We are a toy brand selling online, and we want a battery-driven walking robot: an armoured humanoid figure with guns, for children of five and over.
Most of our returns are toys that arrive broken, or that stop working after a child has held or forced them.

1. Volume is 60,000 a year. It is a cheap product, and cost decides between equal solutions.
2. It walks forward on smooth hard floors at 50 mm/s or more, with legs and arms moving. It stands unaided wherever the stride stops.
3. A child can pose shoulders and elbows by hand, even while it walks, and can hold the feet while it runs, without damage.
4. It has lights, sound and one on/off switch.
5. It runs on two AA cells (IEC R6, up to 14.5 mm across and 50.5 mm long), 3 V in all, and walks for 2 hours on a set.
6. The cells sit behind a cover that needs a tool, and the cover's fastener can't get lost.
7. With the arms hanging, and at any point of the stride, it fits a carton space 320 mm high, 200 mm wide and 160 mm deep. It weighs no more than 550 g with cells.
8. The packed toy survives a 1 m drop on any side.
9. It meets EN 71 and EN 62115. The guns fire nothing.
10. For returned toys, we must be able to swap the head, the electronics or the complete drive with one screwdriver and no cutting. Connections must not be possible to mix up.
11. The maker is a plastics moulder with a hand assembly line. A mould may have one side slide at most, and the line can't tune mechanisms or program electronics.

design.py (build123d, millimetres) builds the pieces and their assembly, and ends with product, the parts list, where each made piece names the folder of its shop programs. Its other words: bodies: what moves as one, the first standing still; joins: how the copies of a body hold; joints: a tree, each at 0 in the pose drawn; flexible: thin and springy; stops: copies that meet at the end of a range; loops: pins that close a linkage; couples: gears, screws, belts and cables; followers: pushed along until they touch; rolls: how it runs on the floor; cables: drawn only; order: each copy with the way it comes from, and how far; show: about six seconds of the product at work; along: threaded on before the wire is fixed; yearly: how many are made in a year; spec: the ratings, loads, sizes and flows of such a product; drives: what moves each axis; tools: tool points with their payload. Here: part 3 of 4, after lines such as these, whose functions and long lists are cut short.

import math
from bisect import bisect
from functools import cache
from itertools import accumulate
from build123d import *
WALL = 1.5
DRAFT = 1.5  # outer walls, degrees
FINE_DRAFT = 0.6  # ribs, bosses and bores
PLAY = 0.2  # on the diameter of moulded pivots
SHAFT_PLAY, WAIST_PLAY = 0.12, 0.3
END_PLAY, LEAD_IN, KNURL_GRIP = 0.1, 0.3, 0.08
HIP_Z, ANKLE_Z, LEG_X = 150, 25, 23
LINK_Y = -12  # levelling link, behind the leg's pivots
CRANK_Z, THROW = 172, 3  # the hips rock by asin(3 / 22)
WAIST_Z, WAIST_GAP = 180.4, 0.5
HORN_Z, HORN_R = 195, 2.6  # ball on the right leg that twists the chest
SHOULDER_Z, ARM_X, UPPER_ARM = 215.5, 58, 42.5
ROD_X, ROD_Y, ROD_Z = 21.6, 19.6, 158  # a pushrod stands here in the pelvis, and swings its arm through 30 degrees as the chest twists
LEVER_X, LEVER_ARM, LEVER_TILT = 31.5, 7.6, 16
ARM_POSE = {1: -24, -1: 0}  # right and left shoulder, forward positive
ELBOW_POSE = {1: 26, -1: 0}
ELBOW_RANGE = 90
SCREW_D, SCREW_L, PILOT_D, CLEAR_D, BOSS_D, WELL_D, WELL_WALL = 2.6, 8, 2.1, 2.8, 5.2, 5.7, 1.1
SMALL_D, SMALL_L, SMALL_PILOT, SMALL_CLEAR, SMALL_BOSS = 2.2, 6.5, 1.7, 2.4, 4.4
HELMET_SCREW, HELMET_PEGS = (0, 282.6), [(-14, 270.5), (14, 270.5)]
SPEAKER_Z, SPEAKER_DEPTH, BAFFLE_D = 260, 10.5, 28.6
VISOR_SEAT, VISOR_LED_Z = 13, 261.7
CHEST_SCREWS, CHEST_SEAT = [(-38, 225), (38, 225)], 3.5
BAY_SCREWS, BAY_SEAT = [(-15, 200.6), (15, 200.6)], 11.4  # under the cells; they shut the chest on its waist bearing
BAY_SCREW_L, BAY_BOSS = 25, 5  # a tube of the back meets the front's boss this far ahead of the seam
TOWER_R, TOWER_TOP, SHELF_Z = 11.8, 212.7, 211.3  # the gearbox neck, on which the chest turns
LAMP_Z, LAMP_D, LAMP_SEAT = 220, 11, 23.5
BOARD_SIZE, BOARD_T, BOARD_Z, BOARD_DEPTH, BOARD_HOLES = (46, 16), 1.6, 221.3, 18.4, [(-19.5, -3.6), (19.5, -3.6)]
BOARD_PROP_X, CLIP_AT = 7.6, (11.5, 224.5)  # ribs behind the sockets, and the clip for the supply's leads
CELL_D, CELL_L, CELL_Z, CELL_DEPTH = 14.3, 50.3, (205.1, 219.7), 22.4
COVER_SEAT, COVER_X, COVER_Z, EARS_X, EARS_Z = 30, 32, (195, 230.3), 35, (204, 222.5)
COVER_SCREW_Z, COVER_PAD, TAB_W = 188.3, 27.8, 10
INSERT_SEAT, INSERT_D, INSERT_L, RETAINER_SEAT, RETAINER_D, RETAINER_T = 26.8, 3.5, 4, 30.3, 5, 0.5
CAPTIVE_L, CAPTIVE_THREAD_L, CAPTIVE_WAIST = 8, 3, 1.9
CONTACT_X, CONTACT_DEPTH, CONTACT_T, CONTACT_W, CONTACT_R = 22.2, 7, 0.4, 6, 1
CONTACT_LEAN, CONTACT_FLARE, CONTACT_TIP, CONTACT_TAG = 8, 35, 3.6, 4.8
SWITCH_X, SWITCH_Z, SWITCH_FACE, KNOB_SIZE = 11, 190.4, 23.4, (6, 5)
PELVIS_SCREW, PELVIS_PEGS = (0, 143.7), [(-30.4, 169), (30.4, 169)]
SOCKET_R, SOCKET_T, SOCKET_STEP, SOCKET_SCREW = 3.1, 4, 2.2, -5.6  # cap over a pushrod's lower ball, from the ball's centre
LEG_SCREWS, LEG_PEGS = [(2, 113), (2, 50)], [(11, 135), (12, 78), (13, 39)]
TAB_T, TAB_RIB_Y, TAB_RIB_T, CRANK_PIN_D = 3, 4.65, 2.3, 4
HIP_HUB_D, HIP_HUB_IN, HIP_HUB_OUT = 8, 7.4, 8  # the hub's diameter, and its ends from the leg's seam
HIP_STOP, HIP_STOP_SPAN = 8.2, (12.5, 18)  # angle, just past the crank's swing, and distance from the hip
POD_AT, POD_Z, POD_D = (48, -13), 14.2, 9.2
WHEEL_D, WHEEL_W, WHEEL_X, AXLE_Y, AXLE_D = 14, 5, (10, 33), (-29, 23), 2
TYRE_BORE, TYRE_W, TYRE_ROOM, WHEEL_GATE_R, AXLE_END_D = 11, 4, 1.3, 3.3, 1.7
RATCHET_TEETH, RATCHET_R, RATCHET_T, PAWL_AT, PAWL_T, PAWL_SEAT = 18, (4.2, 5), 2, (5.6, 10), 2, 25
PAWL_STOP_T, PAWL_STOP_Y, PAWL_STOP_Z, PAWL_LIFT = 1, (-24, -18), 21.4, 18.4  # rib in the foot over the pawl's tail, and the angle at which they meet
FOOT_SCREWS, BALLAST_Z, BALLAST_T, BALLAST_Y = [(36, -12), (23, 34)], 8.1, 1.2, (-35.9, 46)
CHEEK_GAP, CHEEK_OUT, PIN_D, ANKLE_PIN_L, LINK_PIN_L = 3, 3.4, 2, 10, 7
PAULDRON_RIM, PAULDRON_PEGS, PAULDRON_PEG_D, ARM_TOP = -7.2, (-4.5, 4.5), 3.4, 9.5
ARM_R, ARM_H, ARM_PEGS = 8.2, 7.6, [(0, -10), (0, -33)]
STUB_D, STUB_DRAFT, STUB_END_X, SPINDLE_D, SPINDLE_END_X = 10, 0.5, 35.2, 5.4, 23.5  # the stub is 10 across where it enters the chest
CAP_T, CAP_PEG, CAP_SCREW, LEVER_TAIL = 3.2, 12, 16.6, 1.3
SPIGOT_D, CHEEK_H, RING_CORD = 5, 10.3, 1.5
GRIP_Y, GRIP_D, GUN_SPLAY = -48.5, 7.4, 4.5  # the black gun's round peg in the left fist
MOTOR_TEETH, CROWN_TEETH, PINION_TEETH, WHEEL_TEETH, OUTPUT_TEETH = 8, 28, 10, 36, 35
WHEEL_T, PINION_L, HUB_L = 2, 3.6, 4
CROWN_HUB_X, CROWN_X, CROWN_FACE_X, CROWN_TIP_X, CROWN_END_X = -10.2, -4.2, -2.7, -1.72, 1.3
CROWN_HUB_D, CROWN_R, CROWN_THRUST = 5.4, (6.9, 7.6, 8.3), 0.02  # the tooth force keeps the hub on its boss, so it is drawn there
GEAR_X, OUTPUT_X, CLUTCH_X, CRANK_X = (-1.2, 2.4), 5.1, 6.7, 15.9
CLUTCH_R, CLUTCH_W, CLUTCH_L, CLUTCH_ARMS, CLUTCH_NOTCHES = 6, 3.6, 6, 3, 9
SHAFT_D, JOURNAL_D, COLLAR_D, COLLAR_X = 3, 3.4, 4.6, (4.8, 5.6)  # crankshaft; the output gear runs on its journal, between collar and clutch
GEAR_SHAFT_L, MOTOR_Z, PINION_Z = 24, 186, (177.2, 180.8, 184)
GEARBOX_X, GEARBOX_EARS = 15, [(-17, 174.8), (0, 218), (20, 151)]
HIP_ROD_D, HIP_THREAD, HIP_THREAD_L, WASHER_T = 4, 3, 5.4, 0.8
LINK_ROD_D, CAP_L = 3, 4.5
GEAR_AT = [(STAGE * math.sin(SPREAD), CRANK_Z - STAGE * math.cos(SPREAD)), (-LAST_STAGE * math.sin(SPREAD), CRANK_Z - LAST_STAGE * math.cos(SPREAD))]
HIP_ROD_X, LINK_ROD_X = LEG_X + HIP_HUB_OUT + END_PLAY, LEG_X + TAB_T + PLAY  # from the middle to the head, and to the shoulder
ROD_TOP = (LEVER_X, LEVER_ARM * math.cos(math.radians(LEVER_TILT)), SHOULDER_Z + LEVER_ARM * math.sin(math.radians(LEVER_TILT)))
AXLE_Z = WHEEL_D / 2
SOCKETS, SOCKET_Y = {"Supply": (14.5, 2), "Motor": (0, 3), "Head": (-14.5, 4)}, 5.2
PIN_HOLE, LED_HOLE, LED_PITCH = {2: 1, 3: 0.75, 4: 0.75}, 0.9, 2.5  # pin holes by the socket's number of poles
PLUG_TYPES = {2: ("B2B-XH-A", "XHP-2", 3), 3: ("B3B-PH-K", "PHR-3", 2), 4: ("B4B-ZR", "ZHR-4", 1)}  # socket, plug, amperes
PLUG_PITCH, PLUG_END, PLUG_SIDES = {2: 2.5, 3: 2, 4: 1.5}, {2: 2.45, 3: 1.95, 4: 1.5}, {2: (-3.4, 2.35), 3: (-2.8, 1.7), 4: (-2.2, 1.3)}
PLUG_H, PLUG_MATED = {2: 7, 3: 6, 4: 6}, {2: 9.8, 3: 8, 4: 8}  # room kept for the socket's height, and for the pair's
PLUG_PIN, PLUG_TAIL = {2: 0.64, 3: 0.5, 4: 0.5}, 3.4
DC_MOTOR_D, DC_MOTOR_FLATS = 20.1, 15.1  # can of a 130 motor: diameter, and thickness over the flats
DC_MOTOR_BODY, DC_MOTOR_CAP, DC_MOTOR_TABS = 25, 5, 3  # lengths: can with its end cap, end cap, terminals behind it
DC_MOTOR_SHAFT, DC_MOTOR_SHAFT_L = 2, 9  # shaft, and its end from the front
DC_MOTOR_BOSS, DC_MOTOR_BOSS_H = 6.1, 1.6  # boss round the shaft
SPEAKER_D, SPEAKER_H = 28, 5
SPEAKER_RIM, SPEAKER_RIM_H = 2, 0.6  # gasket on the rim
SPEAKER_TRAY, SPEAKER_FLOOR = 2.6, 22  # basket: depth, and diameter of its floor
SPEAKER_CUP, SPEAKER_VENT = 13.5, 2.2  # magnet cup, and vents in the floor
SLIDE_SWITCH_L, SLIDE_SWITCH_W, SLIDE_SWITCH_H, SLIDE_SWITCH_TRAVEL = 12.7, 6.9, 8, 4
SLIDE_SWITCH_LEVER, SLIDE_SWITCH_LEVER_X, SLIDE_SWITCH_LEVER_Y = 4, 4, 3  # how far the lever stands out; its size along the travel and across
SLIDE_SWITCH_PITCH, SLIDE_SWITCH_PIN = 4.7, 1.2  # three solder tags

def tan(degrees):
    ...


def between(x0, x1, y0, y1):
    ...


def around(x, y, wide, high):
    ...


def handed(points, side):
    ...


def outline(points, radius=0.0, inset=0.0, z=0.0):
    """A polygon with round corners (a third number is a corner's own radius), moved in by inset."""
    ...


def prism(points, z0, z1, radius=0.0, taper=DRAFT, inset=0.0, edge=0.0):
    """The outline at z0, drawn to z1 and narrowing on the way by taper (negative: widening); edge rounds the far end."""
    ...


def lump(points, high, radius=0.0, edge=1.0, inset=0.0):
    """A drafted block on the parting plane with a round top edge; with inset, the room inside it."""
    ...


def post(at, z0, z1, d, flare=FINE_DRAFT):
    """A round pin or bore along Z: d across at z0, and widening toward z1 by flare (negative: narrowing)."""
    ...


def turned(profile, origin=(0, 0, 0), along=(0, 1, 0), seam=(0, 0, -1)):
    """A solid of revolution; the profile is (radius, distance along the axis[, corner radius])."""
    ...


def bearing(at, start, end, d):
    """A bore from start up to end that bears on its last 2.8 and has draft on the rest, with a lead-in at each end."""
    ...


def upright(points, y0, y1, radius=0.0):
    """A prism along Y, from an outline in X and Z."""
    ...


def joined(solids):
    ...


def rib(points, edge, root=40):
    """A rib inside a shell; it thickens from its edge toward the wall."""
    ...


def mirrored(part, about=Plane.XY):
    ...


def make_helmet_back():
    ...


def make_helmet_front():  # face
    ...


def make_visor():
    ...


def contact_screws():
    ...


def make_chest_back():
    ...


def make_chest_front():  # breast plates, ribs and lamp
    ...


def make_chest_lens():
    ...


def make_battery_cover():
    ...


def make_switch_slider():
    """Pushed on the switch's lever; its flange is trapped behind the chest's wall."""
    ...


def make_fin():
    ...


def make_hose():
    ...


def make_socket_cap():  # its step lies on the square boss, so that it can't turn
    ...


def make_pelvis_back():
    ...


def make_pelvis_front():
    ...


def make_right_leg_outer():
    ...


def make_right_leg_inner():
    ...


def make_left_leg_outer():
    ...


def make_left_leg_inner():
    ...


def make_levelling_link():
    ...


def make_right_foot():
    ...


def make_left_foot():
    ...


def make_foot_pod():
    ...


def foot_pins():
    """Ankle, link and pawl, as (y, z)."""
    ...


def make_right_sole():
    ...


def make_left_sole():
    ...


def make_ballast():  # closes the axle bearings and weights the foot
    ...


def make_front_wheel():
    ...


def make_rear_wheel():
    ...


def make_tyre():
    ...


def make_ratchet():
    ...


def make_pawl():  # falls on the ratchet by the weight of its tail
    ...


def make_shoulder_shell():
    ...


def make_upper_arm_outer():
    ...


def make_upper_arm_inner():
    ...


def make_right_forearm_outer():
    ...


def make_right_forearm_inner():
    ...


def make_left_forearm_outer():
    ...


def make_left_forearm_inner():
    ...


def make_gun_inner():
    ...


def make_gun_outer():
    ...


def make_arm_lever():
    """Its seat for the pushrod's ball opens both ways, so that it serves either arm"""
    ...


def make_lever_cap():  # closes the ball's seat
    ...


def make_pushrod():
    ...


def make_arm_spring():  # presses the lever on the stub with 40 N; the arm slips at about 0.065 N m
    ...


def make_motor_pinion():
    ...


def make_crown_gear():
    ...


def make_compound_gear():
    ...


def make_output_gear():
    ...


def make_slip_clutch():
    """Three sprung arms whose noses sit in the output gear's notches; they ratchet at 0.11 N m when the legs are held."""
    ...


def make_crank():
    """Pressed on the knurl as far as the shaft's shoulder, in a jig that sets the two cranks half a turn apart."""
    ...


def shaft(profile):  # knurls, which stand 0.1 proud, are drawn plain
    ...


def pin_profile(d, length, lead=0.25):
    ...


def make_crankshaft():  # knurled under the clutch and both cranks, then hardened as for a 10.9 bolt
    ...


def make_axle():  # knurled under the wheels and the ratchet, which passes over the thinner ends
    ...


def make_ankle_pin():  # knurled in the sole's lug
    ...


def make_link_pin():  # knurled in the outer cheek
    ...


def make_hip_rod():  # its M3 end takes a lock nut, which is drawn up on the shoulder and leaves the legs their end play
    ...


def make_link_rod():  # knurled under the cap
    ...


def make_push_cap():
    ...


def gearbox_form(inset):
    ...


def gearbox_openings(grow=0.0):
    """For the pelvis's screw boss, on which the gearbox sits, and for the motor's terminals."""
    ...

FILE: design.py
def motor_seat(grow=0.0):
    return turned(between(0, DC_MOTOR_BOSS / 2 + 0.05 + grow, TOWER_TOP - 3, TOWER_TOP + 0.05))


def gearbox_bearings(right):
    """Place, bore, and inner and outer end of the bosses for the hip rod, the link rod and the crankshaft."""
    inner = CLUTCH_X + CLUTCH_L + END_PLAY if right else CROWN_THRUST - CROWN_HUB_X
    return [((0, HIP_Z), HIP_ROD_D + SHAFT_PLAY, 10.5, LEG_X - HIP_HUB_IN - END_PLAY), ((LINK_Y, HIP_Z), LINK_ROD_D + SHAFT_PLAY, GEARBOX_X - WALL, LEG_X - TAB_T - PLAY),
            ((0, CRANK_Z), SHAFT_D + SHAFT_PLAY, inner, CRANK_X - END_PLAY)]


def hip_stop(way):
    """A lug with two buttresses on the gearbox's side; a rib of the leg meets it when the leg is forced."""
    face, (low, high), top = TAB_RIB_Y + TAB_RIB_T / 2 - 0.06, HIP_STOP_SPAN, LEG_X - TAB_T - 0.3
    shape = [(face, low), (13, low), (13, low + 1.6), (face + 1.8, low + 1.6), (face + 1.8, high - 1.6), (13, high - 1.6), (13, high), (face, high)]
    return Pos(0, HIP_Z) * Rot(Z=-way * HIP_STOP) * prism(handed(shape, way), GEARBOX_X - 0.5, top, taper=FINE_DRAFT)

def gearbox_half(right):
    """Drawn from outside; the right half takes the screws' heads."""
    ends = [END_PLAY + (x + WHEEL_T + PINION_L if right else HUB_L - x) for x in GEAR_X]
    bosses = [*[post(at, end, 20, 4) for at, end in zip(GEAR_AT, ends)], *[post(at, start, 20, d + 2.7) for at, d, start, _ in gearbox_bearings(right)[::2]]]
    if not right:  # a cup centres the crown gear until the crankshaft comes
        rim = -CROWN_HUB_X - 1.5
        bosses.append(post((0, CRANK_Z), rim, 20, CROWN_HUB_D + 2.4) - post((0, CRANK_Z), CROWN_THRUST - CROWN_HUB_X, rim - 1, CROWN_HUB_D + 0.3, 8))
    can = upright(between(-10.1, 10.1, -1, 7.6), MOTOR_Z - 0.03, MOTOR_Z + DC_MOTOR_BODY + 0.05) & turned(between(0, DC_MOTOR_D / 2 + 0.05, 180, 220))
    cradle = [rib(around(0, z, 24, 1.2), 0) - can for z in (MOTOR_Z + 3.5, MOTOR_Z + 17)]
    cradle.append(rib(between(-12, 12, MOTOR_Z - 1.3, MOTOR_Z - 0.1), 0) - turned(between(0, DC_MOTOR_BOSS / 2 + 0.05, 180, 190)) - can)
    flange = [(TOWER_R - 0.5, WAIST_Z + 2), (13.5, WAIST_Z + 2.1), (13.5, WAIST_Z + 3.5), (TOWER_R - 0.5, WAIST_Z + 3.6)]
    (x0, y0), (x1, y1), (x2, y2) = GEARBOX_EARS
    ears = [[(x0 - 2.8, y0 + 2.8, 2.7), (x0 - 2.8, y0 - 2.8, 2.7), (x0 + 3.8, y0 - 5.5), (x0 + 4.4, y0 + 2.8)],
            [(x1 - 2.8, y1 + 2.8, 2.7), (x1 - 3.4, TOWER_TOP - 1), (x1 + 3.4, TOWER_TOP - 1), (x1 + 2.8, y1 + 2.8, 2.7)],
            [(x2 + 2.8, y2 - 2.8, 2.7), (x2 + 2.8, y2 + 2.8, 2.7), (x2 - 4, y2 + 3.6), (x2 - 4, y2 - 3.6)]]
    with BuildPart() as half:
        add([*gearbox_form(0), turned(flange)])
        add([lump(ear, 2 if right else 6.5, 0, 0) for ear in ears])
        add([post(at, end, GEARBOX_X - 0.5, d + 2.7, DRAFT) for at, d, _, end in gearbox_bearings(right)])
        add([hip_stop(1), hip_stop(-1)])
        split(bisect_by=Plane.XY)
        add(joined(gearbox_form(WALL)).cut(*bosses, *cradle), mode=Mode.SUBTRACT)
        add([*gearbox_openings(), motor_seat()], mode=Mode.SUBTRACT)
        add([bearing(at, start, end, d) for at, d, start, end in gearbox_bearings(right)], mode=Mode.SUBTRACT)
        add([post(at, GEAR_SHAFT_L / 2 + 0.2, 1, PIN_D + 0.02) + post(at, end + 0.45, end - 0.1, PIN_D, 40) for at, end in zip(GEAR_AT, ends)], mode=Mode.SUBTRACT)
        add([post(at, -1, 8, CLEAR_D, 0) if right else post(at, -1, 8, PILOT_D + 0.08, -FINE_DRAFT) for at in GEARBOX_EARS], mode=Mode.SUBTRACT)
    return half.part


def make_gearbox_right():
    return gearbox_half(True)


def make_gearbox_left():
    return mirrored(gearbox_half(False))


# ---------------------------------------------------------------- electrics

def contact_side():
    """A contact seen along its bends, from the screw's hole: foot, leaf, and the tip that leads the cell in."""
    knee = CELL_L / 2 - CONTACT_X - 0.09, CELL_DEPTH - CONTACT_DEPTH + CONTACT_T
    heel = knee[0] + (knee[1] - CONTACT_T) * tan(CONTACT_LEAN), CONTACT_T
    return heel, knee, (knee[0] + CONTACT_TIP * math.sin(math.radians(CONTACT_FLARE - CONTACT_LEAN)), knee[1] + CONTACT_TIP * math.cos(math.radians(CONTACT_FLARE - CONTACT_LEAN)))


def contact_strip(y, wide, start):
    heel, knee, tip = (Vector(p) for p in contact_side())
    path = [Vector(start, CONTACT_T), heel, knee, tip]
    ways = [(b - a).normalized() for a, b in zip(path, path[1:])]
    normals = [Vector(w.Y, -w.X) for w in ways]
    shifts = [normals[0], *[(a + b) / (1 + a.dot(b)) for a, b in zip(normals, normals[1:])], normals[-1]]
    back = [p + s * CONTACT_T for p, s in zip(path, shifts)]
    radii = [0, CONTACT_R, CONTACT_R + CONTACT_T, 0]
    side = [*[(p.X, p.Y, r) for p, r in zip(path, radii)], *[(p.X, p.Y, r) for p, r in zip(back[::-1], radii)]]
    return upright(side, y - wide / 2, y + wide / 2)


def make_cell_contact():
    with BuildPart() as contact:
        add(contact_strip(0, CONTACT_W, -CONTACT_TAG))
        Hole(SMALL_CLEAR / 2)
        with Locations((1.6 - CONTACT_TAG, 0)):  # for the wire
            Hole(0.6)
    return contact.part


def make_bridge_contact():
    span = CELL_Z[1] - CELL_Z[0]
    with BuildPart() as contact:
        add([contact_strip(side * span / 2, CONTACT_W, -2.5) for side in (1, -1)])
        with BuildSketch():
            Rectangle(5, span)
        extrude(amount=CONTACT_T)
        Hole(SMALL_CLEAR / 2)
    return contact.part


def poles(count, x=0.0, y=0.0):
    return [(x + PLUG_PITCH[count] * (k - (count - 1) / 2), y) for k in range(count)]


def lamp_pins():
    return [(side * LED_PITCH / 2, LAMP_Z - BOARD_Z) for side in (1, -1)]


def make_board():
    with BuildPart() as board:
        with BuildSketch():
            Rectangle(*BOARD_SIZE)
            with Locations(*BOARD_HOLES):
                Circle(SMALL_CLEAR / 2, mode=Mode.SUBTRACT)
            for x, count in SOCKETS.values():
                with Locations(*poles(count, x, SOCKET_Y)):
                    Circle(PIN_HOLE[count] / 2, mode=Mode.SUBTRACT)
            with Locations(*lamp_pins()):
                Circle(LED_HOLE / 2, mode=Mode.SUBTRACT)
        extrude(amount=BOARD_T)
    return board.part


# ---------------------------------------------------------------- bought units

def dc_motor_helper(width, top, length):
    with BuildSketch(Plane.XY.offset(top)) as outline:
        Circle(width / 2)
        Rectangle(width + 1, DC_MOTOR_FLATS + width - DC_MOTOR_D, mode=Mode.INTERSECT)
    return extrude(outline.sketch, -length)


def make_dc_motor_motor():
    top = Align.CENTER, Align.CENTER, Align.MAX
    with BuildPart() as motor:
        add(dc_motor_helper(DC_MOTOR_D, 0, DC_MOTOR_BODY - DC_MOTOR_CAP))
        fillet(motor.faces().sort_by(Axis.Z)[-1].edges(), 0.9)  # the can is drawn from sheet
        add(dc_motor_helper(DC_MOTOR_D - 1, DC_MOTOR_CAP - DC_MOTOR_BODY, DC_MOTOR_CAP))  # plastic end cap
        Cylinder(DC_MOTOR_BOSS / 2, DC_MOTOR_BOSS_H, align=(Align.CENTER, Align.CENTER, Align.MIN))
        Cylinder(DC_MOTOR_SHAFT / 2 + 0.02, 2 * DC_MOTOR_BOSS_H + 2, mode=Mode.SUBTRACT)
        with Locations((0, 0, -DC_MOTOR_BODY)):
            Cylinder(DC_MOTOR_BOSS / 2, DC_MOTOR_TABS / 2, align=top)  # rear bearing
        with Locations((-DC_MOTOR_D * 0.33, 0, -DC_MOTOR_BODY), (DC_MOTOR_D * 0.33, 0, -DC_MOTOR_BODY)):
            Box(0.4, DC_MOTOR_D * 0.1, DC_MOTOR_TABS, align=top)  # terminals
    return motor.part


def make_dc_motor_shaft():  # its knurl is drawn plain
    with BuildPart() as spindle:
        with Locations((0, 0, -DC_MOTOR_BOSS_H - 0.9)):
            Cylinder(DC_MOTOR_SHAFT / 2, DC_MOTOR_SHAFT_L + DC_MOTOR_BOSS_H + 0.9, align=(Align.CENTER, Align.CENTER, Align.MIN))
        chamfer(spindle.edges().group_by(Axis.Z)[-1], 0.2)
    return spindle.part


def make_speaker_basket():
    a, b, g = SPEAKER_D / 2 - SPEAKER_RIM - 0.8, SPEAKER_FLOOR / 2, -SPEAKER_RIM_H
    with BuildPart() as basket:
        with BuildSketch(Plane.XZ):  # 0.5 mm sheet, pressed to a tray with a flat rim
            with BuildLine():
                Polyline((0, -SPEAKER_TRAY), (b, -SPEAKER_TRAY), (a, g), (SPEAKER_D / 2, g), (SPEAKER_D / 2, g - 0.5), (a + 0.5, g - 0.5), (b + 0.4, -SPEAKER_TRAY - 0.5), (0, -SPEAKER_TRAY - 0.5), close=True)
            make_face()
        revolve(axis=Axis.Z)
        with PolarLocations((SPEAKER_CUP + SPEAKER_FLOOR) / 4, 6):
            Cylinder(SPEAKER_VENT / 2, 100, mode=Mode.SUBTRACT)
        with Locations((0, 0, -SPEAKER_H)):
            Cylinder(SPEAKER_CUP / 2, SPEAKER_H - SPEAKER_TRAY, align=(Align.CENTER, Align.CENTER, Align.MIN))  # the magnet in its cup
        fillet(basket.edges().group_by(Axis.Z)[0], 0.5)
    return basket.part


def make_speaker_cone():
    a, g, c = SPEAKER_D / 2 - SPEAKER_RIM, -SPEAKER_RIM_H, SPEAKER_CUP * 0.36
    roll, low = 0.07 * SPEAKER_D, -SPEAKER_TRAY + 0.6
    with BuildPart() as cone:
        with BuildSketch(Plane.XZ):  # rim, roll, cone and dome: one curve drawn twice, 0.25 mm apart
            with BuildLine():
                for up in (0, 0.25):
                    Line((a - 0.02, g + up), (a - 0.8, g + up))
                    ThreePointArc((a - 0.8, g + up), (a - 0.8 - roll / 2, g + up + 0.1 * roll), (a - 0.8 - roll, g + up))
                    Line((a - 0.8 - roll, g + up), (c, low + up))
                    ThreePointArc((c, low + up), (c / 2, low + up + 0.19 * c), (0, low + up + 0.25 * c))
                Line((a - 0.02, g), (a - 0.02, g + 0.25))
                Line((0, low + 0.25 * c), (0, low + 0.25 * c + 0.25))
            make_face()
        revolve(axis=Axis.Z)
    return cone.part


def make_speaker_gasket():
    with BuildPart() as gasket:
        Cylinder(SPEAKER_D / 2, SPEAKER_RIM_H, align=(Align.CENTER, Align.CENTER, Align.MAX))
        Cylinder(SPEAKER_D / 2 - SPEAKER_RIM, SPEAKER_RIM_H, align=(Align.CENTER, Align.CENTER, Align.MAX), mode=Mode.SUBTRACT)
    return gasket.part


def make_speaker_terminals():
    wide = (SPEAKER_FLOOR - SPEAKER_CUP) / 2 - 0.6
    with BuildPart() as terminals:
        with Locations((0, -(SPEAKER_FLOOR + SPEAKER_CUP) / 4, -SPEAKER_TRAY - 0.5)):
            Box(SPEAKER_CUP * 0.38, wide, 0.6, align=(Align.CENTER, Align.CENTER, Align.MAX))
        with Locations((-SPEAKER_CUP * 0.1, -(SPEAKER_FLOOR + SPEAKER_CUP) / 4, -SPEAKER_TRAY - 1.1), (SPEAKER_CUP * 0.1, -(SPEAKER_FLOOR + SPEAKER_CUP) / 4, -SPEAKER_TRAY - 1.1)):
            Cylinder(min(wide, SPEAKER_CUP * 0.2) * 0.4, 0.2, align=(Align.CENTER, Align.CENTER, Align.MAX))  # solder
    return terminals.part


def make_slide_switch_body():
    with BuildPart() as body:
        with Locations((0, 0, SLIDE_SWITCH_H / 2)):
            Box(SLIDE_SWITCH_L - 0.4, SLIDE_SWITCH_W - 0.4, SLIDE_SWITCH_H)  # base
            with Locations((0, 0, 0.4)):
                Box(SLIDE_SWITCH_L, SLIDE_SWITCH_W, SLIDE_SWITCH_H - 0.8)  # steel frame folded round it
            with Locations((0, 0, SLIDE_SWITCH_H / 2)):
                Box(SLIDE_SWITCH_LEVER_X + SLIDE_SWITCH_TRAVEL + 0.2, SLIDE_SWITCH_LEVER_Y + 0.2, 2, mode=Mode.SUBTRACT)
        with Locations(*[(k * SLIDE_SWITCH_PITCH, 0, -1.2) for k in (-1, 0, 1)]):
            Box(SLIDE_SWITCH_PIN, 0.4, 4)
    return body.part


def make_slide_switch_lever():
    with BuildPart() as lever:  # drawn at the -x end of its travel
        with Locations((-SLIDE_SWITCH_TRAVEL / 2, 0, SLIDE_SWITCH_H - 0.95)):
            Box(SLIDE_SWITCH_LEVER_X, SLIDE_SWITCH_LEVER_Y, SLIDE_SWITCH_LEVER + 0.95, align=(Align.CENTER, Align.CENTER, Align.MIN))
    return lever.part


def round_part(profile):
    with BuildPart() as part:
        with BuildSketch(Plane.XZ):
            add(Face(outline(profile)))
        revolve(axis=Axis.Z)
    return part.part


def pan_screw(d, length, head_d, head_h, point):
    with BuildPart() as screw:
        add(round_part([(0, -length), *point, (d / 2, 0), (head_d / 2, 0), (head_d / 2, head_h, 0.85), (0, head_h)]))
        with BuildSketch(Plane.XY.offset(head_h)):  # cross recess
            Rectangle(head_d * 0.55, 0.6)
            Rectangle(0.6, head_d * 0.55)
        extrude(amount=-head_h * 0.55, mode=Mode.SUBTRACT)
    return screw.part


def make_screw():
    return pan_screw(SCREW_D, SCREW_L, 4.9, 2.16, [(0.25, -SCREW_L), (SCREW_D / 2, 2.08 - SCREW_L)])


def make_small_screw():
    return pan_screw(SMALL_D, SMALL_L, 4.2, 1.83, [(0.2, -SMALL_L), (SMALL_D / 2, 1.76 - SMALL_L)])


def make_bay_screw():
    return pan_screw(SCREW_D, BAY_SCREW_L, 4.9, 2.16, [(0.25, -BAY_SCREW_L), (SCREW_D / 2, 2.08 - BAY_SCREW_L)])


def make_cover_screw():
    thread_end = CAPTIVE_THREAD_L - CAPTIVE_L
    return pan_screw(CAPTIVE_WAIST, CAPTIVE_L, 5, 2.1, [(0.95, -CAPTIVE_L), (1.25, 0.3 - CAPTIVE_L), (1.25, thread_end), (CAPTIVE_WAIST / 2, thread_end)])


def make_screw_retainer():
    return round_part(between(1.05, RETAINER_D / 2, -RETAINER_T, 0))


def make_cover_insert():
    return round_part(between(1.25, INSERT_D / 2, -INSERT_L, 0))


def make_hip_nut():
    with BuildPart() as nut:
        with BuildSketch():
            RegularPolygon(2.75, 6, major_radius=False)
        extrude(amount=4)
        add(round_part([(1.5, 0), (2.75, 0), (3.35, 0.34), (3.35, 2.06), (2.75, 2.4), (2.6, 2.4), (2.6, 3.6), (2.2, 4), (1.5, 4)]), mode=Mode.INTERSECT)
    return nut.part


def make_washer():
    return round_part(between(1.6, 4.5, 0, WASHER_T))


def make_elbow_ring():
    with BuildPart() as ring:
        Torus((SPIGOT_D + RING_CORD) / 2, RING_CORD / 2)
    return ring.part


def plug_body(count, inset=0.0):
    half, (low, high) = poles(count)[-1][0] + PLUG_END[count] - inset, PLUG_SIDES[count]
    return between(-half, half, low + inset, high - inset)


def plug_key(count, inset=0.0):
    half, (_, high) = poles(count)[-1][0] - 0.45 - inset, PLUG_SIDES[count]
    return between(-half, half, high - 0.8, high)


def board_socket(count):
    high, pin = PLUG_H[count], PLUG_PIN[count]
    with BuildPart() as socket:
        add(prism(plug_body(count), 0, high, taper=0))
        add([prism(room, 1.8, high, taper=0) for room in (plug_body(count, 0.5), plug_key(count))], mode=Mode.SUBTRACT)
        with Locations(*[(x, y, -PLUG_TAIL) for x, y in poles(count)]):
            Box(pin, pin, PLUG_TAIL + high - 0.8, align=(Align.CENTER, Align.CENTER, Align.MIN))
    return socket.part


def lead_plug(count):  # it is held by the friction of its ribs and crimped contacts, which are drawn plain
    end, pin = PLUG_MATED[count], PLUG_PIN[count]
    with BuildPart() as plug:
        add([prism(shape, 1.8, end, taper=0) for shape in (plug_body(count, 0.48), plug_key(count, 0.05))])
        add(prism(plug_body(count), end - 1, end, taper=0))
        with Locations(*[(x, y, 0) for x, y in poles(count)]):
            Box(pin, pin, 2 * PLUG_H[count], mode=Mode.SUBTRACT)
    return plug.part


def make_supply_socket():
    return board_socket(SOCKETS["Supply"][1])


def make_motor_socket():
    return board_socket(SOCKETS["Motor"][1])


def make_head_socket():
    return board_socket(SOCKETS["Head"][1])


def make_supply_plug():
    return lead_plug(SOCKETS["Supply"][1])


def make_motor_plug():
    return lead_plug(SOCKETS["Motor"][1])


def make_head_plug():
    return lead_plug(SOCKETS["Head"][1])


def make_gear_shaft():
    return shaft(pin_profile(PIN_D, GEAR_SHAFT_L, 0.2))


def make_cell():
    r = CELL_D / 2
    return round_part([(0, 0), (r - 0.4, 0), (r, 0.5), (r, 48.6), (r - 0.4, 49.1), (2.55, 49.1), (2.55, CELL_L), (0, CELL_L)])


def make_led():
    with BuildPart() as led:
        add(round_part([(0, 0), (1.9, 0), (1.9, 1), (1.5, 1), (1.5, 5.16, 1.49), (0, 5.16)]))
        with Locations((-LED_PITCH / 2, 0, -2), (LED_PITCH / 2, 0, -2)):
            Box(0.5, 0.5, 4)
    return led.part


# ---------------------------------------------------------------- places

BACK = Plane.XZ.location  # pieces that part from front to back
SIDE = Plane.YZ.location  # pieces that part from side to side
ABOUT, OVER, SAME = Rot(Y=180), Rot(X=180), Location()
SIDES = {1: "right", -1: "left"}
ON_BOARD = BACK * Pos(0, BOARD_Z, -BOARD_DEPTH)


def pointing(at, way):
    return Plane(at, z_dir=way).location


def shoulder(side):
    return Pos(side * ARM_X, 0, SHOULDER_Z) * Rot(X=ARM_POSE[side]) * SIDE


def elbow(side):
    return shoulder(side) * Pos(0, -UPPER_ARM) * Rot(Z=ELBOW_POSE[side])


def spot(place, x=0, y=0, z=0):
    return list((place * Pos(x, y, z)).position)


def heading(place, x, y, z):
    return list((place * Pos(x, y, z)).position - place.position)


def rod_ends(side):
    return [Vector(p) for p in handed([(ROD_X, ROD_Y, ROD_Z), ROD_TOP], side)]


def lever_place(side):
    return Pos(side * LEVER_X, 0, SHOULDER_Z) * Rot(X=LEVER_TILT) * SIDE * (SAME if side > 0 else OVER)


def rod_place(side):
    low, high = rod_ends(side)
    across = (high - low).cross(Vector(0, 1, 0))
    return Plane(low, x_dir=across, z_dir=across.cross(high - low)).location


def socket_place(name):
    return ON_BOARD * Pos(SOCKETS[name][0], SOCKET_Y)


def meshed(driver, driver_teeth, driver_turn, driven, driven_teeth):
    """The angle at which a gear's teeth lie in the gaps of its driver."""
    line = math.degrees(math.atan2(driven[1] - driver[1], driven[0] - driver[0]))
    return line + 180 - 180 / driven_teeth + (line - driver_turn) * driver_teeth / driven_teeth


FIRST_TURN = meshed((0, CRANK_Z), PINION_TEETH, 0, GEAR_AT[0], WHEEL_TEETH)
SECOND_TURN = meshed(GEAR_AT[0], PINION_TEETH, FIRST_TURN, GEAR_AT[1], WHEEL_TEETH)
OUTPUT_TURN = meshed(GEAR_AT[1], PINION_TEETH, SECOND_TURN, (0, CRANK_Z), OUTPUT_TEETH)

if __name__ == "__main__":
    screw, small_screw, bay_screw, led, cell, contact = make_screw(), make_small_screw(), make_bay_screw(), make_led(), make_cell(), make_cell_contact()
    gear, gear_shaft, crank, link, socket_cap = make_compound_gear(), make_gear_shaft(), make_crank(), make_levelling_link(), make_socket_cap()
    axle, front_wheel, rear_wheel, tyre, ratchet, pawl = make_axle(), make_front_wheel(), make_rear_wheel(), make_tyre(), make_ratchet(), make_pawl()
    ankle_pin, link_pin, ballast, pod = make_ankle_pin(), make_link_pin(), make_ballast(), make_foot_pod()
    pauldron, arm_outer, arm_inner = make_shoulder_shell(), make_upper_arm_outer(), make_upper_arm_inner()
    lever, lever_cap, pushrod, spring, washer, ring = make_arm_lever(), make_lever_cap(), make_pushrod(), make_arm_spring(), make_washer(), make_elbow_ring()
    motor_place = Plane((0, 0, MOTOR_Z), x_dir=(0, 1, 0), z_dir=(0, 0, -1)).location
    speaker_place, switch_place = BACK * Pos(0, SPEAKER_Z, SPEAKER_DEPTH), BACK * Pos(SWITCH_X, SWITCH_Z, SWITCH_FACE - SLIDE_SWITCH_H)
    gun_place = elbow(-1) * Pos(0, GRIP_Y) * Rot(X=GUN_SPLAY) * Pos(0, -GRIP_Y)
    contact_places = [BACK * Pos(x, z, CONTACT_DEPTH - CONTACT_T) for x, z in contact_screws()]
    cap_places = [BACK * Pos(s * ROD_X, ROD_Z, -ROD_Y) for s in SIDES]
    wheel_places = lambda y: [pointing((s * x, y, AXLE_Z), (s * way, 0, 0)) for s in SIDES for x, way in ((WHEEL_X[0] + WHEEL_W, -1), (WHEEL_X[1], 1))]

    assembly = Compound(children=[
        BACK * make_pelvis_back(),  # Pelvis back-1
        BACK * make_pelvis_front(),  # Pelvis front-1
        BACK * Pos(*PELVIS_SCREW, WALL) * screw,  # Pelvis screw-1
        *[place * socket_cap for place in cap_places],  # Socket cap
        *[place * Pos(0, SOCKET_SCREW, SOCKET_T) * small_screw for place in cap_places],  # Socket screw
        SIDE * make_gearbox_left(),  # Gearbox left-1
        SIDE * make_gearbox_right(),  # Gearbox right-1
        *[SIDE * Pos(*at, 2) * screw for at in GEARBOX_EARS],  # Gearbox screw
        motor_place * make_dc_motor_motor(),  # Motor-1
        motor_place * make_dc_motor_shaft(),  # Motor shaft-1
        Pos(0, 0, PINION_Z[0]) * Rot(Z=180 / MOTOR_TEETH) * make_motor_pinion(),  # Motor pinion-1
        SIDE * Pos(0, CRANK_Z) * make_crown_gear(),  # Crown gear-1
        *[SIDE * Pos(*at, x) * Rot(Z=turn) * gear for at, x, turn in zip(GEAR_AT, GEAR_X, (FIRST_TURN, SECOND_TURN))],  # Compound gear
        *[SIDE * Pos(*at, -GEAR_SHAFT_L / 2) * gear_shaft for at in GEAR_AT],  # Gear shaft
        SIDE * Pos(0, CRANK_Z, OUTPUT_X) * Rot(Z=OUTPUT_TURN) * make_output_gear(),  # Output gear-1
        SIDE * Pos(0, CRANK_Z, CLUTCH_X) * Rot(Z=OUTPUT_TURN) * make_slip_clutch(),  # Slip clutch-1
        SIDE * Pos(0, CRANK_Z) * make_crankshaft(),  # Crankshaft-1
        *[SIDE * Pos(0, CRANK_Z, s * CRANK_X) * (SAME if s > 0 else OVER) * crank for s in SIDES],  # Crank
        SIDE * Pos(0, HIP_Z) * make_hip_rod(),  # Hip rod-1
        SIDE * Pos(0, HIP_Z, HIP_ROD_X) * washer,  # Hip washer-1
        SIDE * Pos(0, HIP_Z, HIP_ROD_X + WASHER_T) * make_hip_nut(),  # Hip nut-1
        SIDE * Pos(LINK_Y, HIP_Z) * make_link_rod(),  # Link rod-1
        SIDE * Pos(LINK_Y, HIP_Z, LINK_ROD_X) * make_push_cap(),  # Push cap-1

        Pos(LEG_X) * SIDE * make_right_leg_outer(),  # Right leg outer-1
        Pos(LEG_X) * SIDE * make_right_leg_inner(),  # Right leg inner-1
        Pos(-LEG_X) * SIDE * make_left_leg_outer(),  # Left leg outer-1
        Pos(-LEG_X) * SIDE * make_left_leg_inner(),  # Left leg inner-1
        *[pointing((s * (LEG_X - WALL), *at), (-s, 0, 0)) * screw for s in SIDES for at in LEG_SCREWS],  # Leg screw
        *[Pos(s * LEG_X, LINK_Y, HIP_Z) * SIDE * link for s in SIDES],  # Levelling link
        make_right_foot(),  # Right foot-1
        make_left_foot(),  # Left foot-1
        make_right_sole(),  # Right sole-1
        make_left_sole(),  # Left sole-1
        *[Pos(s * POD_AT[0], POD_AT[1], POD_Z) * pod for s in SIDES],  # Foot pod
        *[Pos(0, 0, BALLAST_Z) * (SAME if s > 0 else Pos(0, 0, BALLAST_T) * ABOUT) * ballast for s in SIDES],  # Ballast
        *[Pos(s * x, y, BALLAST_Z - WALL) * OVER * screw for s in SIDES for x, y in FOOT_SCREWS],  # Foot screw
        *[pointing((s * (LEG_X - ANKLE_PIN_L / 2), *foot_pins()[0]), (s, 0, 0)) * ankle_pin for s in SIDES],  # Ankle pin
        *[pointing((s * (LEG_X - LINK_PIN_L / 2), *at), (s, 0, 0)) * link_pin for s in SIDES for at in foot_pins()[1:]],  # Link pin
        *[pointing((0, y, AXLE_Z), (s, 0, 0)) * axle for s in SIDES for y in AXLE_Y],  # Axle
        *[place * rear_wheel for place in wheel_places(AXLE_Y[0])],  # Rear wheel
        *[place * Pos(0, 0, WHEEL_W - TYRE_W) * tyre for place in wheel_places(AXLE_Y[0])],  # Tyre
        *[place * front_wheel for place in wheel_places(AXLE_Y[1])],  # Front wheel
        *[SIDE * Pos(AXLE_Y[0], AXLE_Z, s * LEG_X) * Rot(Z=PAWL_SEAT - 3) * ratchet for s in SIDES],  # Ratchet
        *[SIDE * Pos(*foot_pins()[2], s * LEG_X - PAWL_T / 2) * pawl for s in SIDES],  # Pawl

        BACK * make_chest_back(),  # Chest back-1
        BACK * make_chest_front(),  # Chest front-1
        *[BACK * Pos(*at, CHEST_SEAT + WALL) * screw for at in CHEST_SCREWS],  # Chest screw
        *[BACK * Pos(*at, BAY_SEAT + WALL) * bay_screw for at in BAY_SCREWS],  # Bay screw
        BACK * make_fin(),  # Fin-1
        BACK * make_hose(),  # Hose-1
        pointing((0, LAMP_SEAT, LAMP_Z), (0, 1, 0)) * make_chest_lens(),  # Chest lens-1
        *[Pos(0, y - 2.2, z) * Rot(X=-90) * led for y, z in ((LAMP_SEAT, LAMP_Z), (VISOR_SEAT, VISOR_LED_Z))],  # LED
        ON_BOARD * Pos(0, 0, -BOARD_T) * make_board(),  # Board-1
        *[ON_BOARD * Pos(*at) * small_screw for at in BOARD_HOLES],  # Board screw
        socket_place("Supply") * make_supply_socket(),  # Supply socket-1
        socket_place("Motor") * make_motor_socket(),  # Motor socket-1
        socket_place("Head") * make_head_socket(),  # Head socket-1
        socket_place("Supply") * make_supply_plug(),  # Supply plug-1
        socket_place("Motor") * make_motor_plug(),  # Motor plug-1
        socket_place("Head") * make_head_plug(),  # Head plug-1
        switch_place * make_slide_switch_body(),  # Switch-1
        switch_place * make_slide_switch_lever(),  # Switch lever-1
        BACK * Pos(SWITCH_X - SLIDE_SWITCH_TRAVEL / 2, SWITCH_Z, SWITCH_FACE + 0.1) * make_switch_slider(),  # Switch slider-1
        *[place * contact for place in contact_places[:2]],  # Cell contact
        contact_places[2] * Rot(Z=180) * make_bridge_contact(),  # Bridge contact-1
        *[place * OVER * small_screw for place in contact_places],  # Contact screw
        *[pointing((-s * CELL_L / 2, -CELL_DEPTH, z), (s, 0, 0)) * cell for s, z in zip(SIDES, CELL_Z)],  # Cell
        BACK * make_battery_cover(),  # Battery cover-1
        BACK * Pos(0, COVER_SCREW_Z, COVER_SEAT + WALL) * make_cover_screw(),  # Cover screw-1
        BACK * Pos(0, COVER_SCREW_Z, RETAINER_SEAT) * make_screw_retainer(),  # Screw retainer-1
        BACK * Pos(0, COVER_SCREW_Z, INSERT_SEAT) * make_cover_insert(),  # Cover insert-1

        BACK * make_helmet_back(),  # Helmet back-1
        BACK * make_helmet_front(),  # Helmet front-1
        BACK * Pos(*HELMET_SCREW, WALL) * screw,  # Helmet screw-1
        BACK * make_visor(),  # Visor-1
        speaker_place * make_speaker_basket(),  # Speaker-1
        speaker_place * make_speaker_cone(),  # Speaker cone-1
        speaker_place * make_speaker_gasket(),  # Speaker gasket-1
        speaker_place * make_speaker_terminals(),  # Speaker terminals-1

        *[rod_place(s) * pushrod for s in SIDES],  # Pushrod
        *[lever_place(s) * lever for s in SIDES],  # Arm lever
        *[lever_place(s) * OVER * lever_cap for s in SIDES],  # Lever cap
        *[lever_place(s) * Pos(CAP_SCREW, 0, LEVER_TAIL) * small_screw for s in SIDES],  # Lever screw
        *[pointing((s * SPINDLE_END_X, 0, SHOULDER_Z), (s, 0, 0)) * spring for s in SIDES],  # Arm spring
        *[pointing((s * SPINDLE_END_X, 0, SHOULDER_Z), (-s, 0, 0)) * washer for s in SIDES],  # Washer
        *[pointing((s * (SPINDLE_END_X - WASHER_T), 0, SHOULDER_Z), (-s, 0, 0)) * screw for s in SIDES],  # Shoulder screw
        *[shoulder(s) * (SAME if s > 0 else ABOUT) * arm_outer for s in SIDES],  # Upper arm outer
        *[shoulder(s) * (ABOUT if s > 0 else SAME) * arm_inner for s in SIDES],  # Upper arm inner
        *[shoulder(s) * Plane((0, PAULDRON_RIM, 0), x_dir=(-s, 0, 0), z_dir=(0, 1, 0)).location * pauldron for s in SIDES],  # Shoulder shell
        *[elbow(s) * Pos(0, 0, way * (ARM_H + CHEEK_H - WALL) / 2) * ring for s in SIDES for way in (s, -s)],  # Elbow ring
        elbow(1) * make_right_forearm_outer(),  # Right forearm outer-1
        elbow(1) * make_right_forearm_inner(),  # Right forearm inner-1
        elbow(-1) * make_left_forearm_outer(),  # Left forearm outer-1
        elbow(-1) * make_left_forearm_inner(),  # Left forearm inner-1
        gun_place * make_gun_outer(),  # Gun outer-1
        gun_place * make_gun_inner(),  # Gun inner-1
    ])


# ---------------------------------------------------------------- the product

X, Y, Z = [1, 0, 0], [0, 1, 0], [0, 0, 1]
BLUE, BLACK, SILVER_PAINT, NATURAL = "#1f35a0 plastic", "black plastic", "#c4c4cb paint", "white plastic"
MOTOR, SPEAKER, SWITCH = "small brushed DC motor 130, 3 V, 12000 rpm, knurled shaft", "small loudspeaker 28 x 5, 8 ohm, 0.5 W", "slide switch SPDT, 12.7 x 6.9, 4 mm travel, lever 4"


def made(material, finish, *names, **more):
    return {name: {"folder": name.lower().replace(" ", "_"), "material": material, "finish": finish, **more} for name in names}


def copies(name, side, count=1):
    """The copies of a piece on the right or on the left."""
    return [f"{name}-{k + 1 + count * (side < 0)}" for k in range(count)]


def one(name, side):
    return copies(name, side)[0]


def own(name, side):
    return f"{SIDES[side].capitalize()} {name}-1"


def pins_of(side):
    return [one("Ankle pin", side), *copies("Link pin", side, 2)]


def put(names, way=None, travel=30):
    return {"put": [names] if isinstance(names, str) else names, **({"from": list(way), "travel": travel} if way else {})}


def hinge(name, on, moves, at, axis=X, **more):
    return {"name": name, "type": "hinge", "on": on, "moves": moves, "at": list(at), "axis": axis, **more}

def side_bodies(s):
    side, (rear_axle, front_axle), pins = SIDES[s], copies("Axle", s, 2), pins_of(s)
    return {f"{side} leg": [own("leg outer", s), own("leg inner", s), *copies("Leg screw", s, 2)],
            f"{side} link": copies("Levelling link", s),
            f"{side} foot": [own("sole", s), own("foot", s), one("Foot pod", s), one("Ballast", s), *copies("Foot screw", s, 2), *pins],
            f"{side} rear wheels": [rear_axle, one("Ratchet", s), *copies("Rear wheel", s, 2), *copies("Tyre", s, 2)],
            f"{side} front wheels": [front_axle, *copies("Front wheel", s, 2)],
            f"{side} pawl": copies("Pawl", s),
            f"{side} pushrod": copies("Pushrod", s),
            f"{side} lever": [one(n, s) for n in ("Arm lever", "Lever cap", "Lever screw")],
            f"{side} upper arm": [*(one(n, s) for n in ("Upper arm inner", "Upper arm outer", "Shoulder shell", "Arm spring", "Washer", "Shoulder screw")), *copies("Elbow ring", s, 2)],
            f"{side} forearm": [own("forearm outer", s), own("forearm inner", s), *(["Gun outer-1", "Gun inner-1"] if s < 0 else [])]}


def side_joints(s):
    side, x, (low, high) = SIDES[s], s * LEG_X, rod_ends(s)
    # The crank's loops rock the leg by 7.8 degrees each way, and the arm 19 back and 12 forward; the leg meets the gearbox's stops, at 8.2, only when it is forced
    return [hinge(f"{side} hip", "pelvis", f"{side} leg", (x, 0, HIP_Z)),
            hinge(f"{side} link", "pelvis", f"{side} link", (x, LINK_Y, HIP_Z)),
            hinge(f"{side} ankle", f"{side} leg", f"{side} foot", (x, 0, ANKLE_Z)),
            hinge(f"{side} rear wheels", f"{side} foot", f"{side} rear wheels", (x, AXLE_Y[0], AXLE_Z)),  # the pawl lets them roll forward only
            hinge(f"{side} front wheels", f"{side} foot", f"{side} front wheels", (x, AXLE_Y[1], AXLE_Z)),
            hinge(f"{side} pawl", f"{side} foot", f"{side} pawl", (x, *foot_pins()[2]), range=[-2, PAWL_LIFT]),
            {"name": f"{side} pushrod", "type": "ball", "on": "pelvis", "moves": f"{side} pushrod", "at": list(low), "axis": list((high - low).normalized())},
            hinge(f"{side} shoulder", "chest", f"{side} lever", (s * LEVER_X, 0, SHOULDER_Z)),
            hinge(f"{side} arm pose", f"{side} lever", f"{side} upper arm", (s * LEVER_X, 0, SHOULDER_Z), holds_by=[one("Arm lever", s), one("Upper arm inner", s)]),
            hinge(f"{side} elbow", f"{side} upper arm", f"{side} forearm", spot(elbow(s)), range=[-ELBOW_POSE[s], ELBOW_RANGE - ELBOW_POSE[s]],
                  holds_by=[copies("Elbow ring", s, 2)[0], own("forearm outer", s)])]  # the other ring presses on the inner half alike


def side_loops(s):
    side = SIDES[s]
    return [{"type": "slot", "between": [f"{side} leg", "crank"], "at": [s * LEG_X, 0, CRANK_Z + s * THROW], "axis": X, "along": Z},
            {"between": [f"{side} link", f"{side} foot"], "at": [s * LEG_X, LINK_Y, ANKLE_Z], "axis": X},
            {"type": "ball", "between": [f"{side} pushrod", f"{side} lever"], "at": list(rod_ends(s)[1]), "axis": X}]


def side_joins(s):
    (rear_axle, front_axle), rear_wheels = copies("Axle", s, 2), copies("Rear wheel", s, 2)
    pressed = [*[(name, rear_axle) for name in (*rear_wheels, one("Ratchet", s))], *[(name, front_axle) for name in copies("Front wheel", s, 2)],
               *zip(copies("Tyre", s, 2), rear_wheels),  # stretched on
               *[(name, own("sole", s)) for name in pins_of(s)],
               (one("Crank", s), "Crankshaft-1")]
    cemented = [(one("Foot pod", s), own("foot", s)), (one("Upper arm outer", s), one("Upper arm inner", s)), (own("forearm outer", s), own("forearm inner", s)),
                *[(one("Shoulder shell", s), one(half, s)) for half in ("Upper arm outer", "Upper arm inner")]]
    return [*[[*pair, "press"] for pair in pressed], *[[*pair, "glue"] for pair in cemented]]


def leg_steps(s):
    side, out, inward, up = SIDES[s], (s, 0, 0), (-s, 0, 0), (0, 0, 1)
    (rear_axle, front_axle), (at_ankle, at_link, at_pawl) = copies("Axle", s, 2), pins_of(s)
    pair = lambda name: [put(wheel_copy, way, 12) for wheel_copy, way in zip(copies(name, s, 2), (inward, out))]
    closing = lambda name, way: {"put": [own(name, s)], "path": [[way * 3.5, 0, 0], [0, 0, 10], [way * 40, 0, 0]]}
    return [{"group": f"{side} rear wheels", "steps": [put(rear_axle), put(one("Ratchet", s), inward, 25), *pair("Rear wheel"), *pair("Tyre")]},
            {"group": f"{side} front wheels", "steps": [put(front_axle), *pair("Front wheel")]},
            {"group": f"{side} leg", "steps": [
                put(own("sole", s)), put(f"@{side} rear wheels", up), put(f"@{side} front wheels", up), put(one("Ballast", s), up), put(one("Pawl", s), up), put(at_pawl, out, 15),
                put(one("Levelling link", s), up, 12), put([at_link, at_ankle], out, 15), put(own("foot", s), up, 150), put(copies("Foot screw", s, 2), (0, 0, -1), 18),
                put(one("Foot pod", s), up, 20), closing("leg outer", s), closing("leg inner", -s), put(copies("Leg screw", s, 2), inward, 35)]}]


def arm_steps(s):
    side, out, inward, rings = SIDES[s], (s, 0, 0), (-s, 0, 0), copies("Elbow ring", s, 2)
    gun = [put("@gun", inward)] if s < 0 else []
    return [{"group": f"{side} lever", "steps": [put(one("Arm lever", s)), *[put(one(name, s), inward, 10) for name in ("Pushrod", "Lever cap")], put(one("Lever screw", s), out, 10)]},
            {"group": f"{side} arm", "steps": [
        put(one("Upper arm inner", s)), put(one("Upper arm outer", s), out), put(rings[0], out, 10), put(rings[1], inward, 10), put(own("forearm outer", s), out), *gun,
        put(own("forearm inner", s), inward), put(one("Shoulder shell", s), heading(shoulder(s), 0, 1, 0)), put(f"@{side} lever", inward, 15),
        put(one("Arm spring", s), inward, 12), put(one("Washer", s), inward, 5), put(one("Shoulder screw", s), inward, 12)]}]


def wire(colour, d, *points, last="chest"):
    """A lead through the given points; all but its end lie in the chest."""
    points = [Vector(p) for p in points]
    ways = [(points[min(k + 1, len(points) - 1)] - points[max(k - 1, 0)]).normalized() for k in range(len(points))]
    return {"d": d, "finish": f"{colour} plastic", "through": [[last if k == len(points) - 1 else "chest", list(p), list(w)] for k, (p, w) in enumerate(zip(points, ways))]}


def from_plug(name, pole):
    x, count = SOCKETS[name]
    return [spot(ON_BOARD, *poles(count, x, SOCKET_Y)[pole - 1], PLUG_MATED[count] + out) for out in (0, 2)]


def to_supply(pole, inside):
    """From the clip on the chest's back in a loop over the gearbox, 85 long, so that the back can lie beside the toy while the plug goes in."""
    (x, z), rear, front = CLIP_AT, inside - 13, -3.4 - inside
    loop = [(x + 2.5, rear), (x - 2.5, rear), (-4, rear + 1), (-14, rear + 1.2), (inside - 19, -7.6), (-14, front), (-2, front), (8, front), (13 + 1.6 * inside, 1.4 - inside)]
    return [*[(u, v, z) for u, v in loop], *from_plug("Supply", pole)[::-1]]


def to_head(colour, pole, x, y, *end):
    start, out = from_plug("Head", pole)
    across = 1.3 * pole - 3.4
    return wire(colour, 0.8, start, out, (out[0] + 2, across + 3.4, 226.8), (-6.4, across, 227.2), (x - 1, y, 229), (x, y, 234), (x, y, 241), *end)


TAG_X, TAG_Y, PIN_Y = CONTACT_X + 1.6 - CONTACT_TAG, CONTACT_T - CONTACT_DEPTH, SLIDE_SWITCH_H + 3.2 - SWITCH_FACE
SPEAKER_PAD = (1.35, SPEAKER_TRAY + 1.3 - SPEAKER_DEPTH, SPEAKER_Z - (SPEAKER_FLOOR + SPEAKER_CUP) / 4)
CHEST_SCREW_COPIES = ["Chest screw-1", "Chest screw-2", "Bay screw-1", "Bay screw-2"]
SOCKET_COPIES, PLUG_COPIES = ([f"{name} {half}-1" for name in SOCKETS] for half in ("socket", "plug"))
REAR, LEFT, DOWN = (0, -1, 0), (-1, 0, 0), (0, 0, -1)

product = {
    "name": "Walking toy robot with guns",
    "yearly": 60000,
    "pieces": {
        **made("ABS", BLUE, "Helmet back", "Helmet front", "Shoulder shell", "Right foot", "Left foot"),
        **made("ABS", SILVER_PAINT, "Chest back", "Chest front", "Pelvis back", "Pelvis front", "Fin", "Foot pod",
               "Right forearm outer", "Right forearm inner", "Left forearm outer", "Left forearm inner"),
        **made("ABS", BLACK, "Battery cover", "Switch slider", "Upper arm outer", "Upper arm inner", "Gun outer", "Gun inner",
               "Right leg outer", "Right leg inner", "Left leg outer", "Left leg inner"),
        **made("ABS", "grey plastic", "Right sole", "Left sole"),
        **made("ABS", NATURAL, "Gearbox left", "Gearbox right"),
        **made("PC", "#c0281e plastic", "Visor", "Chest lens"),
        **made("TPE", "grey plastic", "Hose"),
        **made("TPE", "black rubber", "Tyre"),
        **made("acetal (POM)", NATURAL, "Motor pinion", "Crown gear", "Compound gear", "Output gear", "Slip clutch", "Push cap", "Levelling link",
               "Pushrod", "Socket cap", "Arm lever", "Lever cap", "Front wheel", "Rear wheel", "Ratchet"),
        **made("zinc", "zinc", "Crank"),
        **made("bolt steel 23MnB4", "zinc steel", "Crankshaft"),
        **made("cold-heading steel C10C", "zinc steel", "Hip rod", "Link rod", "Axle", "Ankle pin", "Link pin"),
        **made("steel DC01", "zinc steel", "Ballast", "Pawl"),
        **made("phosphor bronze", "nickel", "Cell contact", "Bridge contact", flexible=True),
        **made("spring steel", "steel", "Arm spring"),
        **made("FR4", "green", "Board"),
        **{f"{place} screw": {"bought": f"TAPPING {SCREW_D}x{SCREW_L}"} for place in ("Pelvis", "Gearbox", "Leg", "Foot", "Chest", "Helmet", "Shoulder")},
        **{f"{place} screw": {"bought": f"TAPPING {SMALL_D}x{SMALL_L}"} for place in ("Contact", "Lever", "Socket", "Board")},
        "Bay screw": {"bought": f"TAPPING {SCREW_D}x{BAY_SCREW_L}"},
        "Cover screw": {"bought": f"captive pan head screw M2.5 x {CAPTIVE_L}, waisted, thread {CAPTIVE_THREAD_L} long", "material": "steel", "finish": "zinc steel", "grams": 0.5,
                        "threads": [{"male": True, "d": 2.5, "pitch": 0.45, "from": [0, 0, CAPTIVE_THREAD_L - CAPTIVE_L], "to": [0, 0, -CAPTIVE_L]}]},
        "Screw retainer": {"bought": "retaining washer for M2.5, nylon, 2.1 x 5 x 0.5", "material": "pa66", "finish": "white plastic", "grams": 0.01, "flexible": True},
        "Cover insert": {"bought": f"INSERT M2.5x{INSERT_L}"},
        "Hip nut": {"bought": f"ISO10511 M{HIP_THREAD}"},
        **{name: {"bought": "large washer M3, 3.2 x 9 x 0.8, ISO 7093", "material": "steel", "finish": "zinc steel", "grams": 0.35} for name in ("Washer", "Hip washer")},
        **{f"{name} socket": {"bought": f"JST {PLUG_TYPES[count][0]} socket, {count} poles, {PLUG_TYPES[count][2]} A", "material": "pa66", "finish": "white plastic",
                              "grams": 0.015 * count * PLUG_PITCH[count] ** 2} for name, (_, count) in SOCKETS.items()},
        **{f"{name} plug": {"bought": f"JST {PLUG_TYPES[count][1]} plug with crimp contacts, {PLUG_TYPES[count][2]} A", "material": "pa66", "finish": "white plastic",
                            "grams": 0.0125 * count * PLUG_PITCH[count] ** 2} for name, (_, count) in SOCKETS.items()},
        "Gear shaft": {"bought": f"ISO2338 {PIN_D}x{GEAR_SHAFT_L}"},
        "Elbow ring": {"bought": f"ORING {SPIGOT_D}x{RING_CORD}"},
        "Cell": {"bought": "CELL AA"},
        "LED": {"bought": "LED 3"},
        "Motor": {"bought": MOTOR, "material": "steel", "finish": "zinc steel", "grams": 16.6},
        "Motor shaft": {"bought": MOTOR, "material": "steel", "finish": "steel", "grams": 0.27},
        "Switch": {"bought": SWITCH, "material": "zinc steel", "finish": "black", "grams": 1.54},
        "Switch lever": {"bought": SWITCH, "material": "pom", "finish": "black plastic", "grams": 0.3},
        "Speaker": {"bought": SPEAKER, "material": "zinc steel", "finish": "zinc steel", "grams": 5.2},
        "Speaker cone": {"bought": SPEAKER, "material": "paper or polyester film", "finish": "black", "grams": 0.16, "flexible": True},
        "Speaker gasket": {"bought": SPEAKER, "material": "grey board", "finish": "grey", "grams": 0.08},
        "Speaker terminals": {"bought": SPEAKER, "material": "epoxy board with solder pads", "finish": "green", "grams": 0.03},
    },
    "bodies": {
        "pelvis": ["Gearbox left-1", "Gearbox right-1", "Pelvis back-1", "Pelvis front-1", "Motor-1"],
        "rotor": ["Motor shaft-1", "Motor pinion-1"],
        "crown": ["Crown gear-1"],
        "second gear": ["Compound gear-1"],
        "third gear": ["Compound gear-2"],
        "crank": ["Crankshaft-1", "Output gear-1", "Slip clutch-1", "Crank-1", "Crank-2"],  # the output gear ratchets over the clutch when the legs are held
        "chest": ["Chest back-1", "Chest front-1", *CHEST_SCREW_COPIES, "Fin-1", "Hose-1", "Chest lens-1", "LED-1", "LED-2", "Board-1", "Board screw-1", "Board screw-2",
                  *SOCKET_COPIES, *PLUG_COPIES, "Switch-1", "Cell contact-1", "Cell contact-2", "Bridge contact-1", "Contact screw-1", "Contact screw-2", "Contact screw-3", "Cell-1", "Cell-2",
                  "Battery cover-1", "Cover screw-1", "Screw retainer-1", "Cover insert-1", "Helmet back-1", "Helmet front-1", "Helmet screw-1", "Visor-1",
                  "Speaker-1", "Speaker cone-1", "Speaker gasket-1", "Speaker terminals-1"],
        "slider": ["Switch lever-1", "Switch slider-1"],
        **side_bodies(1), **side_bodies(-1),
    },
    "joins": [
        ["Motor pinion-1", "Motor shaft-1", "press"], ["Slip clutch-1", "Crankshaft-1", "press"], ["Push cap-1", "Link rod-1", "press"], ["Fin-1", "Chest front-1", "glue"],
        ["Cover insert-1", "Chest back-1", "press"], ["Screw retainer-1", "Battery cover-1", "press"],
        ["Switch slider-1", "Switch lever-1", "press"], ["Switch-1", "Chest back-1", "glue"], ["Speaker gasket-1", "Helmet back-1", "glue"],
        ["Visor-1", "Helmet front-1", "glue"], ["Chest lens-1", "Chest front-1", "glue"], ["LED-2", "Visor-1", "glue"],
        *[[name, "Board-1", "solder"] for name in ("LED-1", *SOCKET_COPIES)], *[[*pair, "press"] for pair in zip(PLUG_COPIES, SOCKET_COPIES)],
        ["Gun outer-1", "Gun inner-1", "glue"], ["Gun outer-1", "Left forearm outer-1", "glue"],
        ["Gun inner-1", "Left forearm inner-1", "glue"], *side_joins(1), *side_joins(-1),
    ],
    "joints": [
        hinge("crank", "pelvis", "crank", (0, 0, CRANK_Z)),
        hinge("third gear", "pelvis", "third gear", (0, *GEAR_AT[1])),
        hinge("second gear", "pelvis", "second gear", (0, *GEAR_AT[0])),
        hinge("crown", "pelvis", "crown", (0, 0, CRANK_Z)),
        hinge("rotor", "pelvis", "rotor", (0, 0, MOTOR_Z), Z),
        hinge("waist", "pelvis", "chest", (0, 0, WAIST_Z + 1), Z),  # the right leg's horn twists it by 15 degrees each way; it has no stops of its own
        {"name": "switch", "type": "slide", "on": "chest", "moves": "slider", "at": [SWITCH_X, -SWITCH_FACE, SWITCH_Z], "axis": X, "range": [0, SLIDE_SWITCH_TRAVEL]},
        *side_joints(1), *side_joints(-1),
    ],
    "stops": [*[{"joint": f"{SIDES[s]} elbow", "at": at - ELBOW_POSE[s], "between": [own("forearm outer", s), one("Upper arm outer", s)]} for s in SIDES for at in (0, ELBOW_RANGE)],
              *[{"joint": f"{SIDES[s]} pawl", "at": PAWL_LIFT, "between": [one("Pawl", s), own("foot", s)]} for s in SIDES],
              *[{"joint": "switch", "at": at, "between": ["Switch lever-1", "Switch-1"]} for at in (0, SLIDE_SWITCH_TRAVEL)]],
    "loops": [*side_loops(1), *side_loops(-1),
              {"type": "slot", "between": ["chest", "right leg"], "at": [LEG_X, 0, HORN_Z], "axis": [LEG_X, 0, HORN_Z - HIP_Z], "along": [HORN_Z - HIP_Z, 0, -LEG_X]}],
    "couples": [
        {"follows": "third gear", "drive": "crank", "ratio": -OUTPUT_TEETH / PINION_TEETH, "between": ["Compound gear-2", "Output gear-1"]},
        {"follows": "second gear", "drive": "third gear", "ratio": -WHEEL_TEETH / PINION_TEETH, "between": ["Compound gear-1", "Compound gear-2"]},
        {"follows": "crown", "drive": "second gear", "ratio": -WHEEL_TEETH / PINION_TEETH, "between": ["Crown gear-1", "Compound gear-1"]},
        {"follows": "rotor", "drive": "crown", "ratio": CROWN_TEETH / MOTOR_TEETH, "between": ["Motor pinion-1", "Crown gear-1"]},
    ],
    "followers": [{"joint": f"{SIDES[s]} pawl", "between": [one("Pawl", s), one("Ratchet", s)], "toward": -1} for s in SIDES],
    # No wheel is driven: each foot in turn locks on its pawl and pushes the body on
    "rolls": {"along": Y, "wheels": [[f"{SIDES[s]} {end} wheels", copies(name, s, 2)[0]] for s in SIDES for end, name in (("rear", "Tyre"), ("front", "Front wheel"))]},
    # 0.7 mN m at 9000 rpm, through 159:1 at 60%; the motor would stall at 0.3 N m, but the clutch slips at about 0.11
    "drives": [{"joint": "crank", "by": ["Motor-1", "Motor shaft-1"], "rated": 0.065, "peak": 0.11, "speed": 340, "brake": False}],
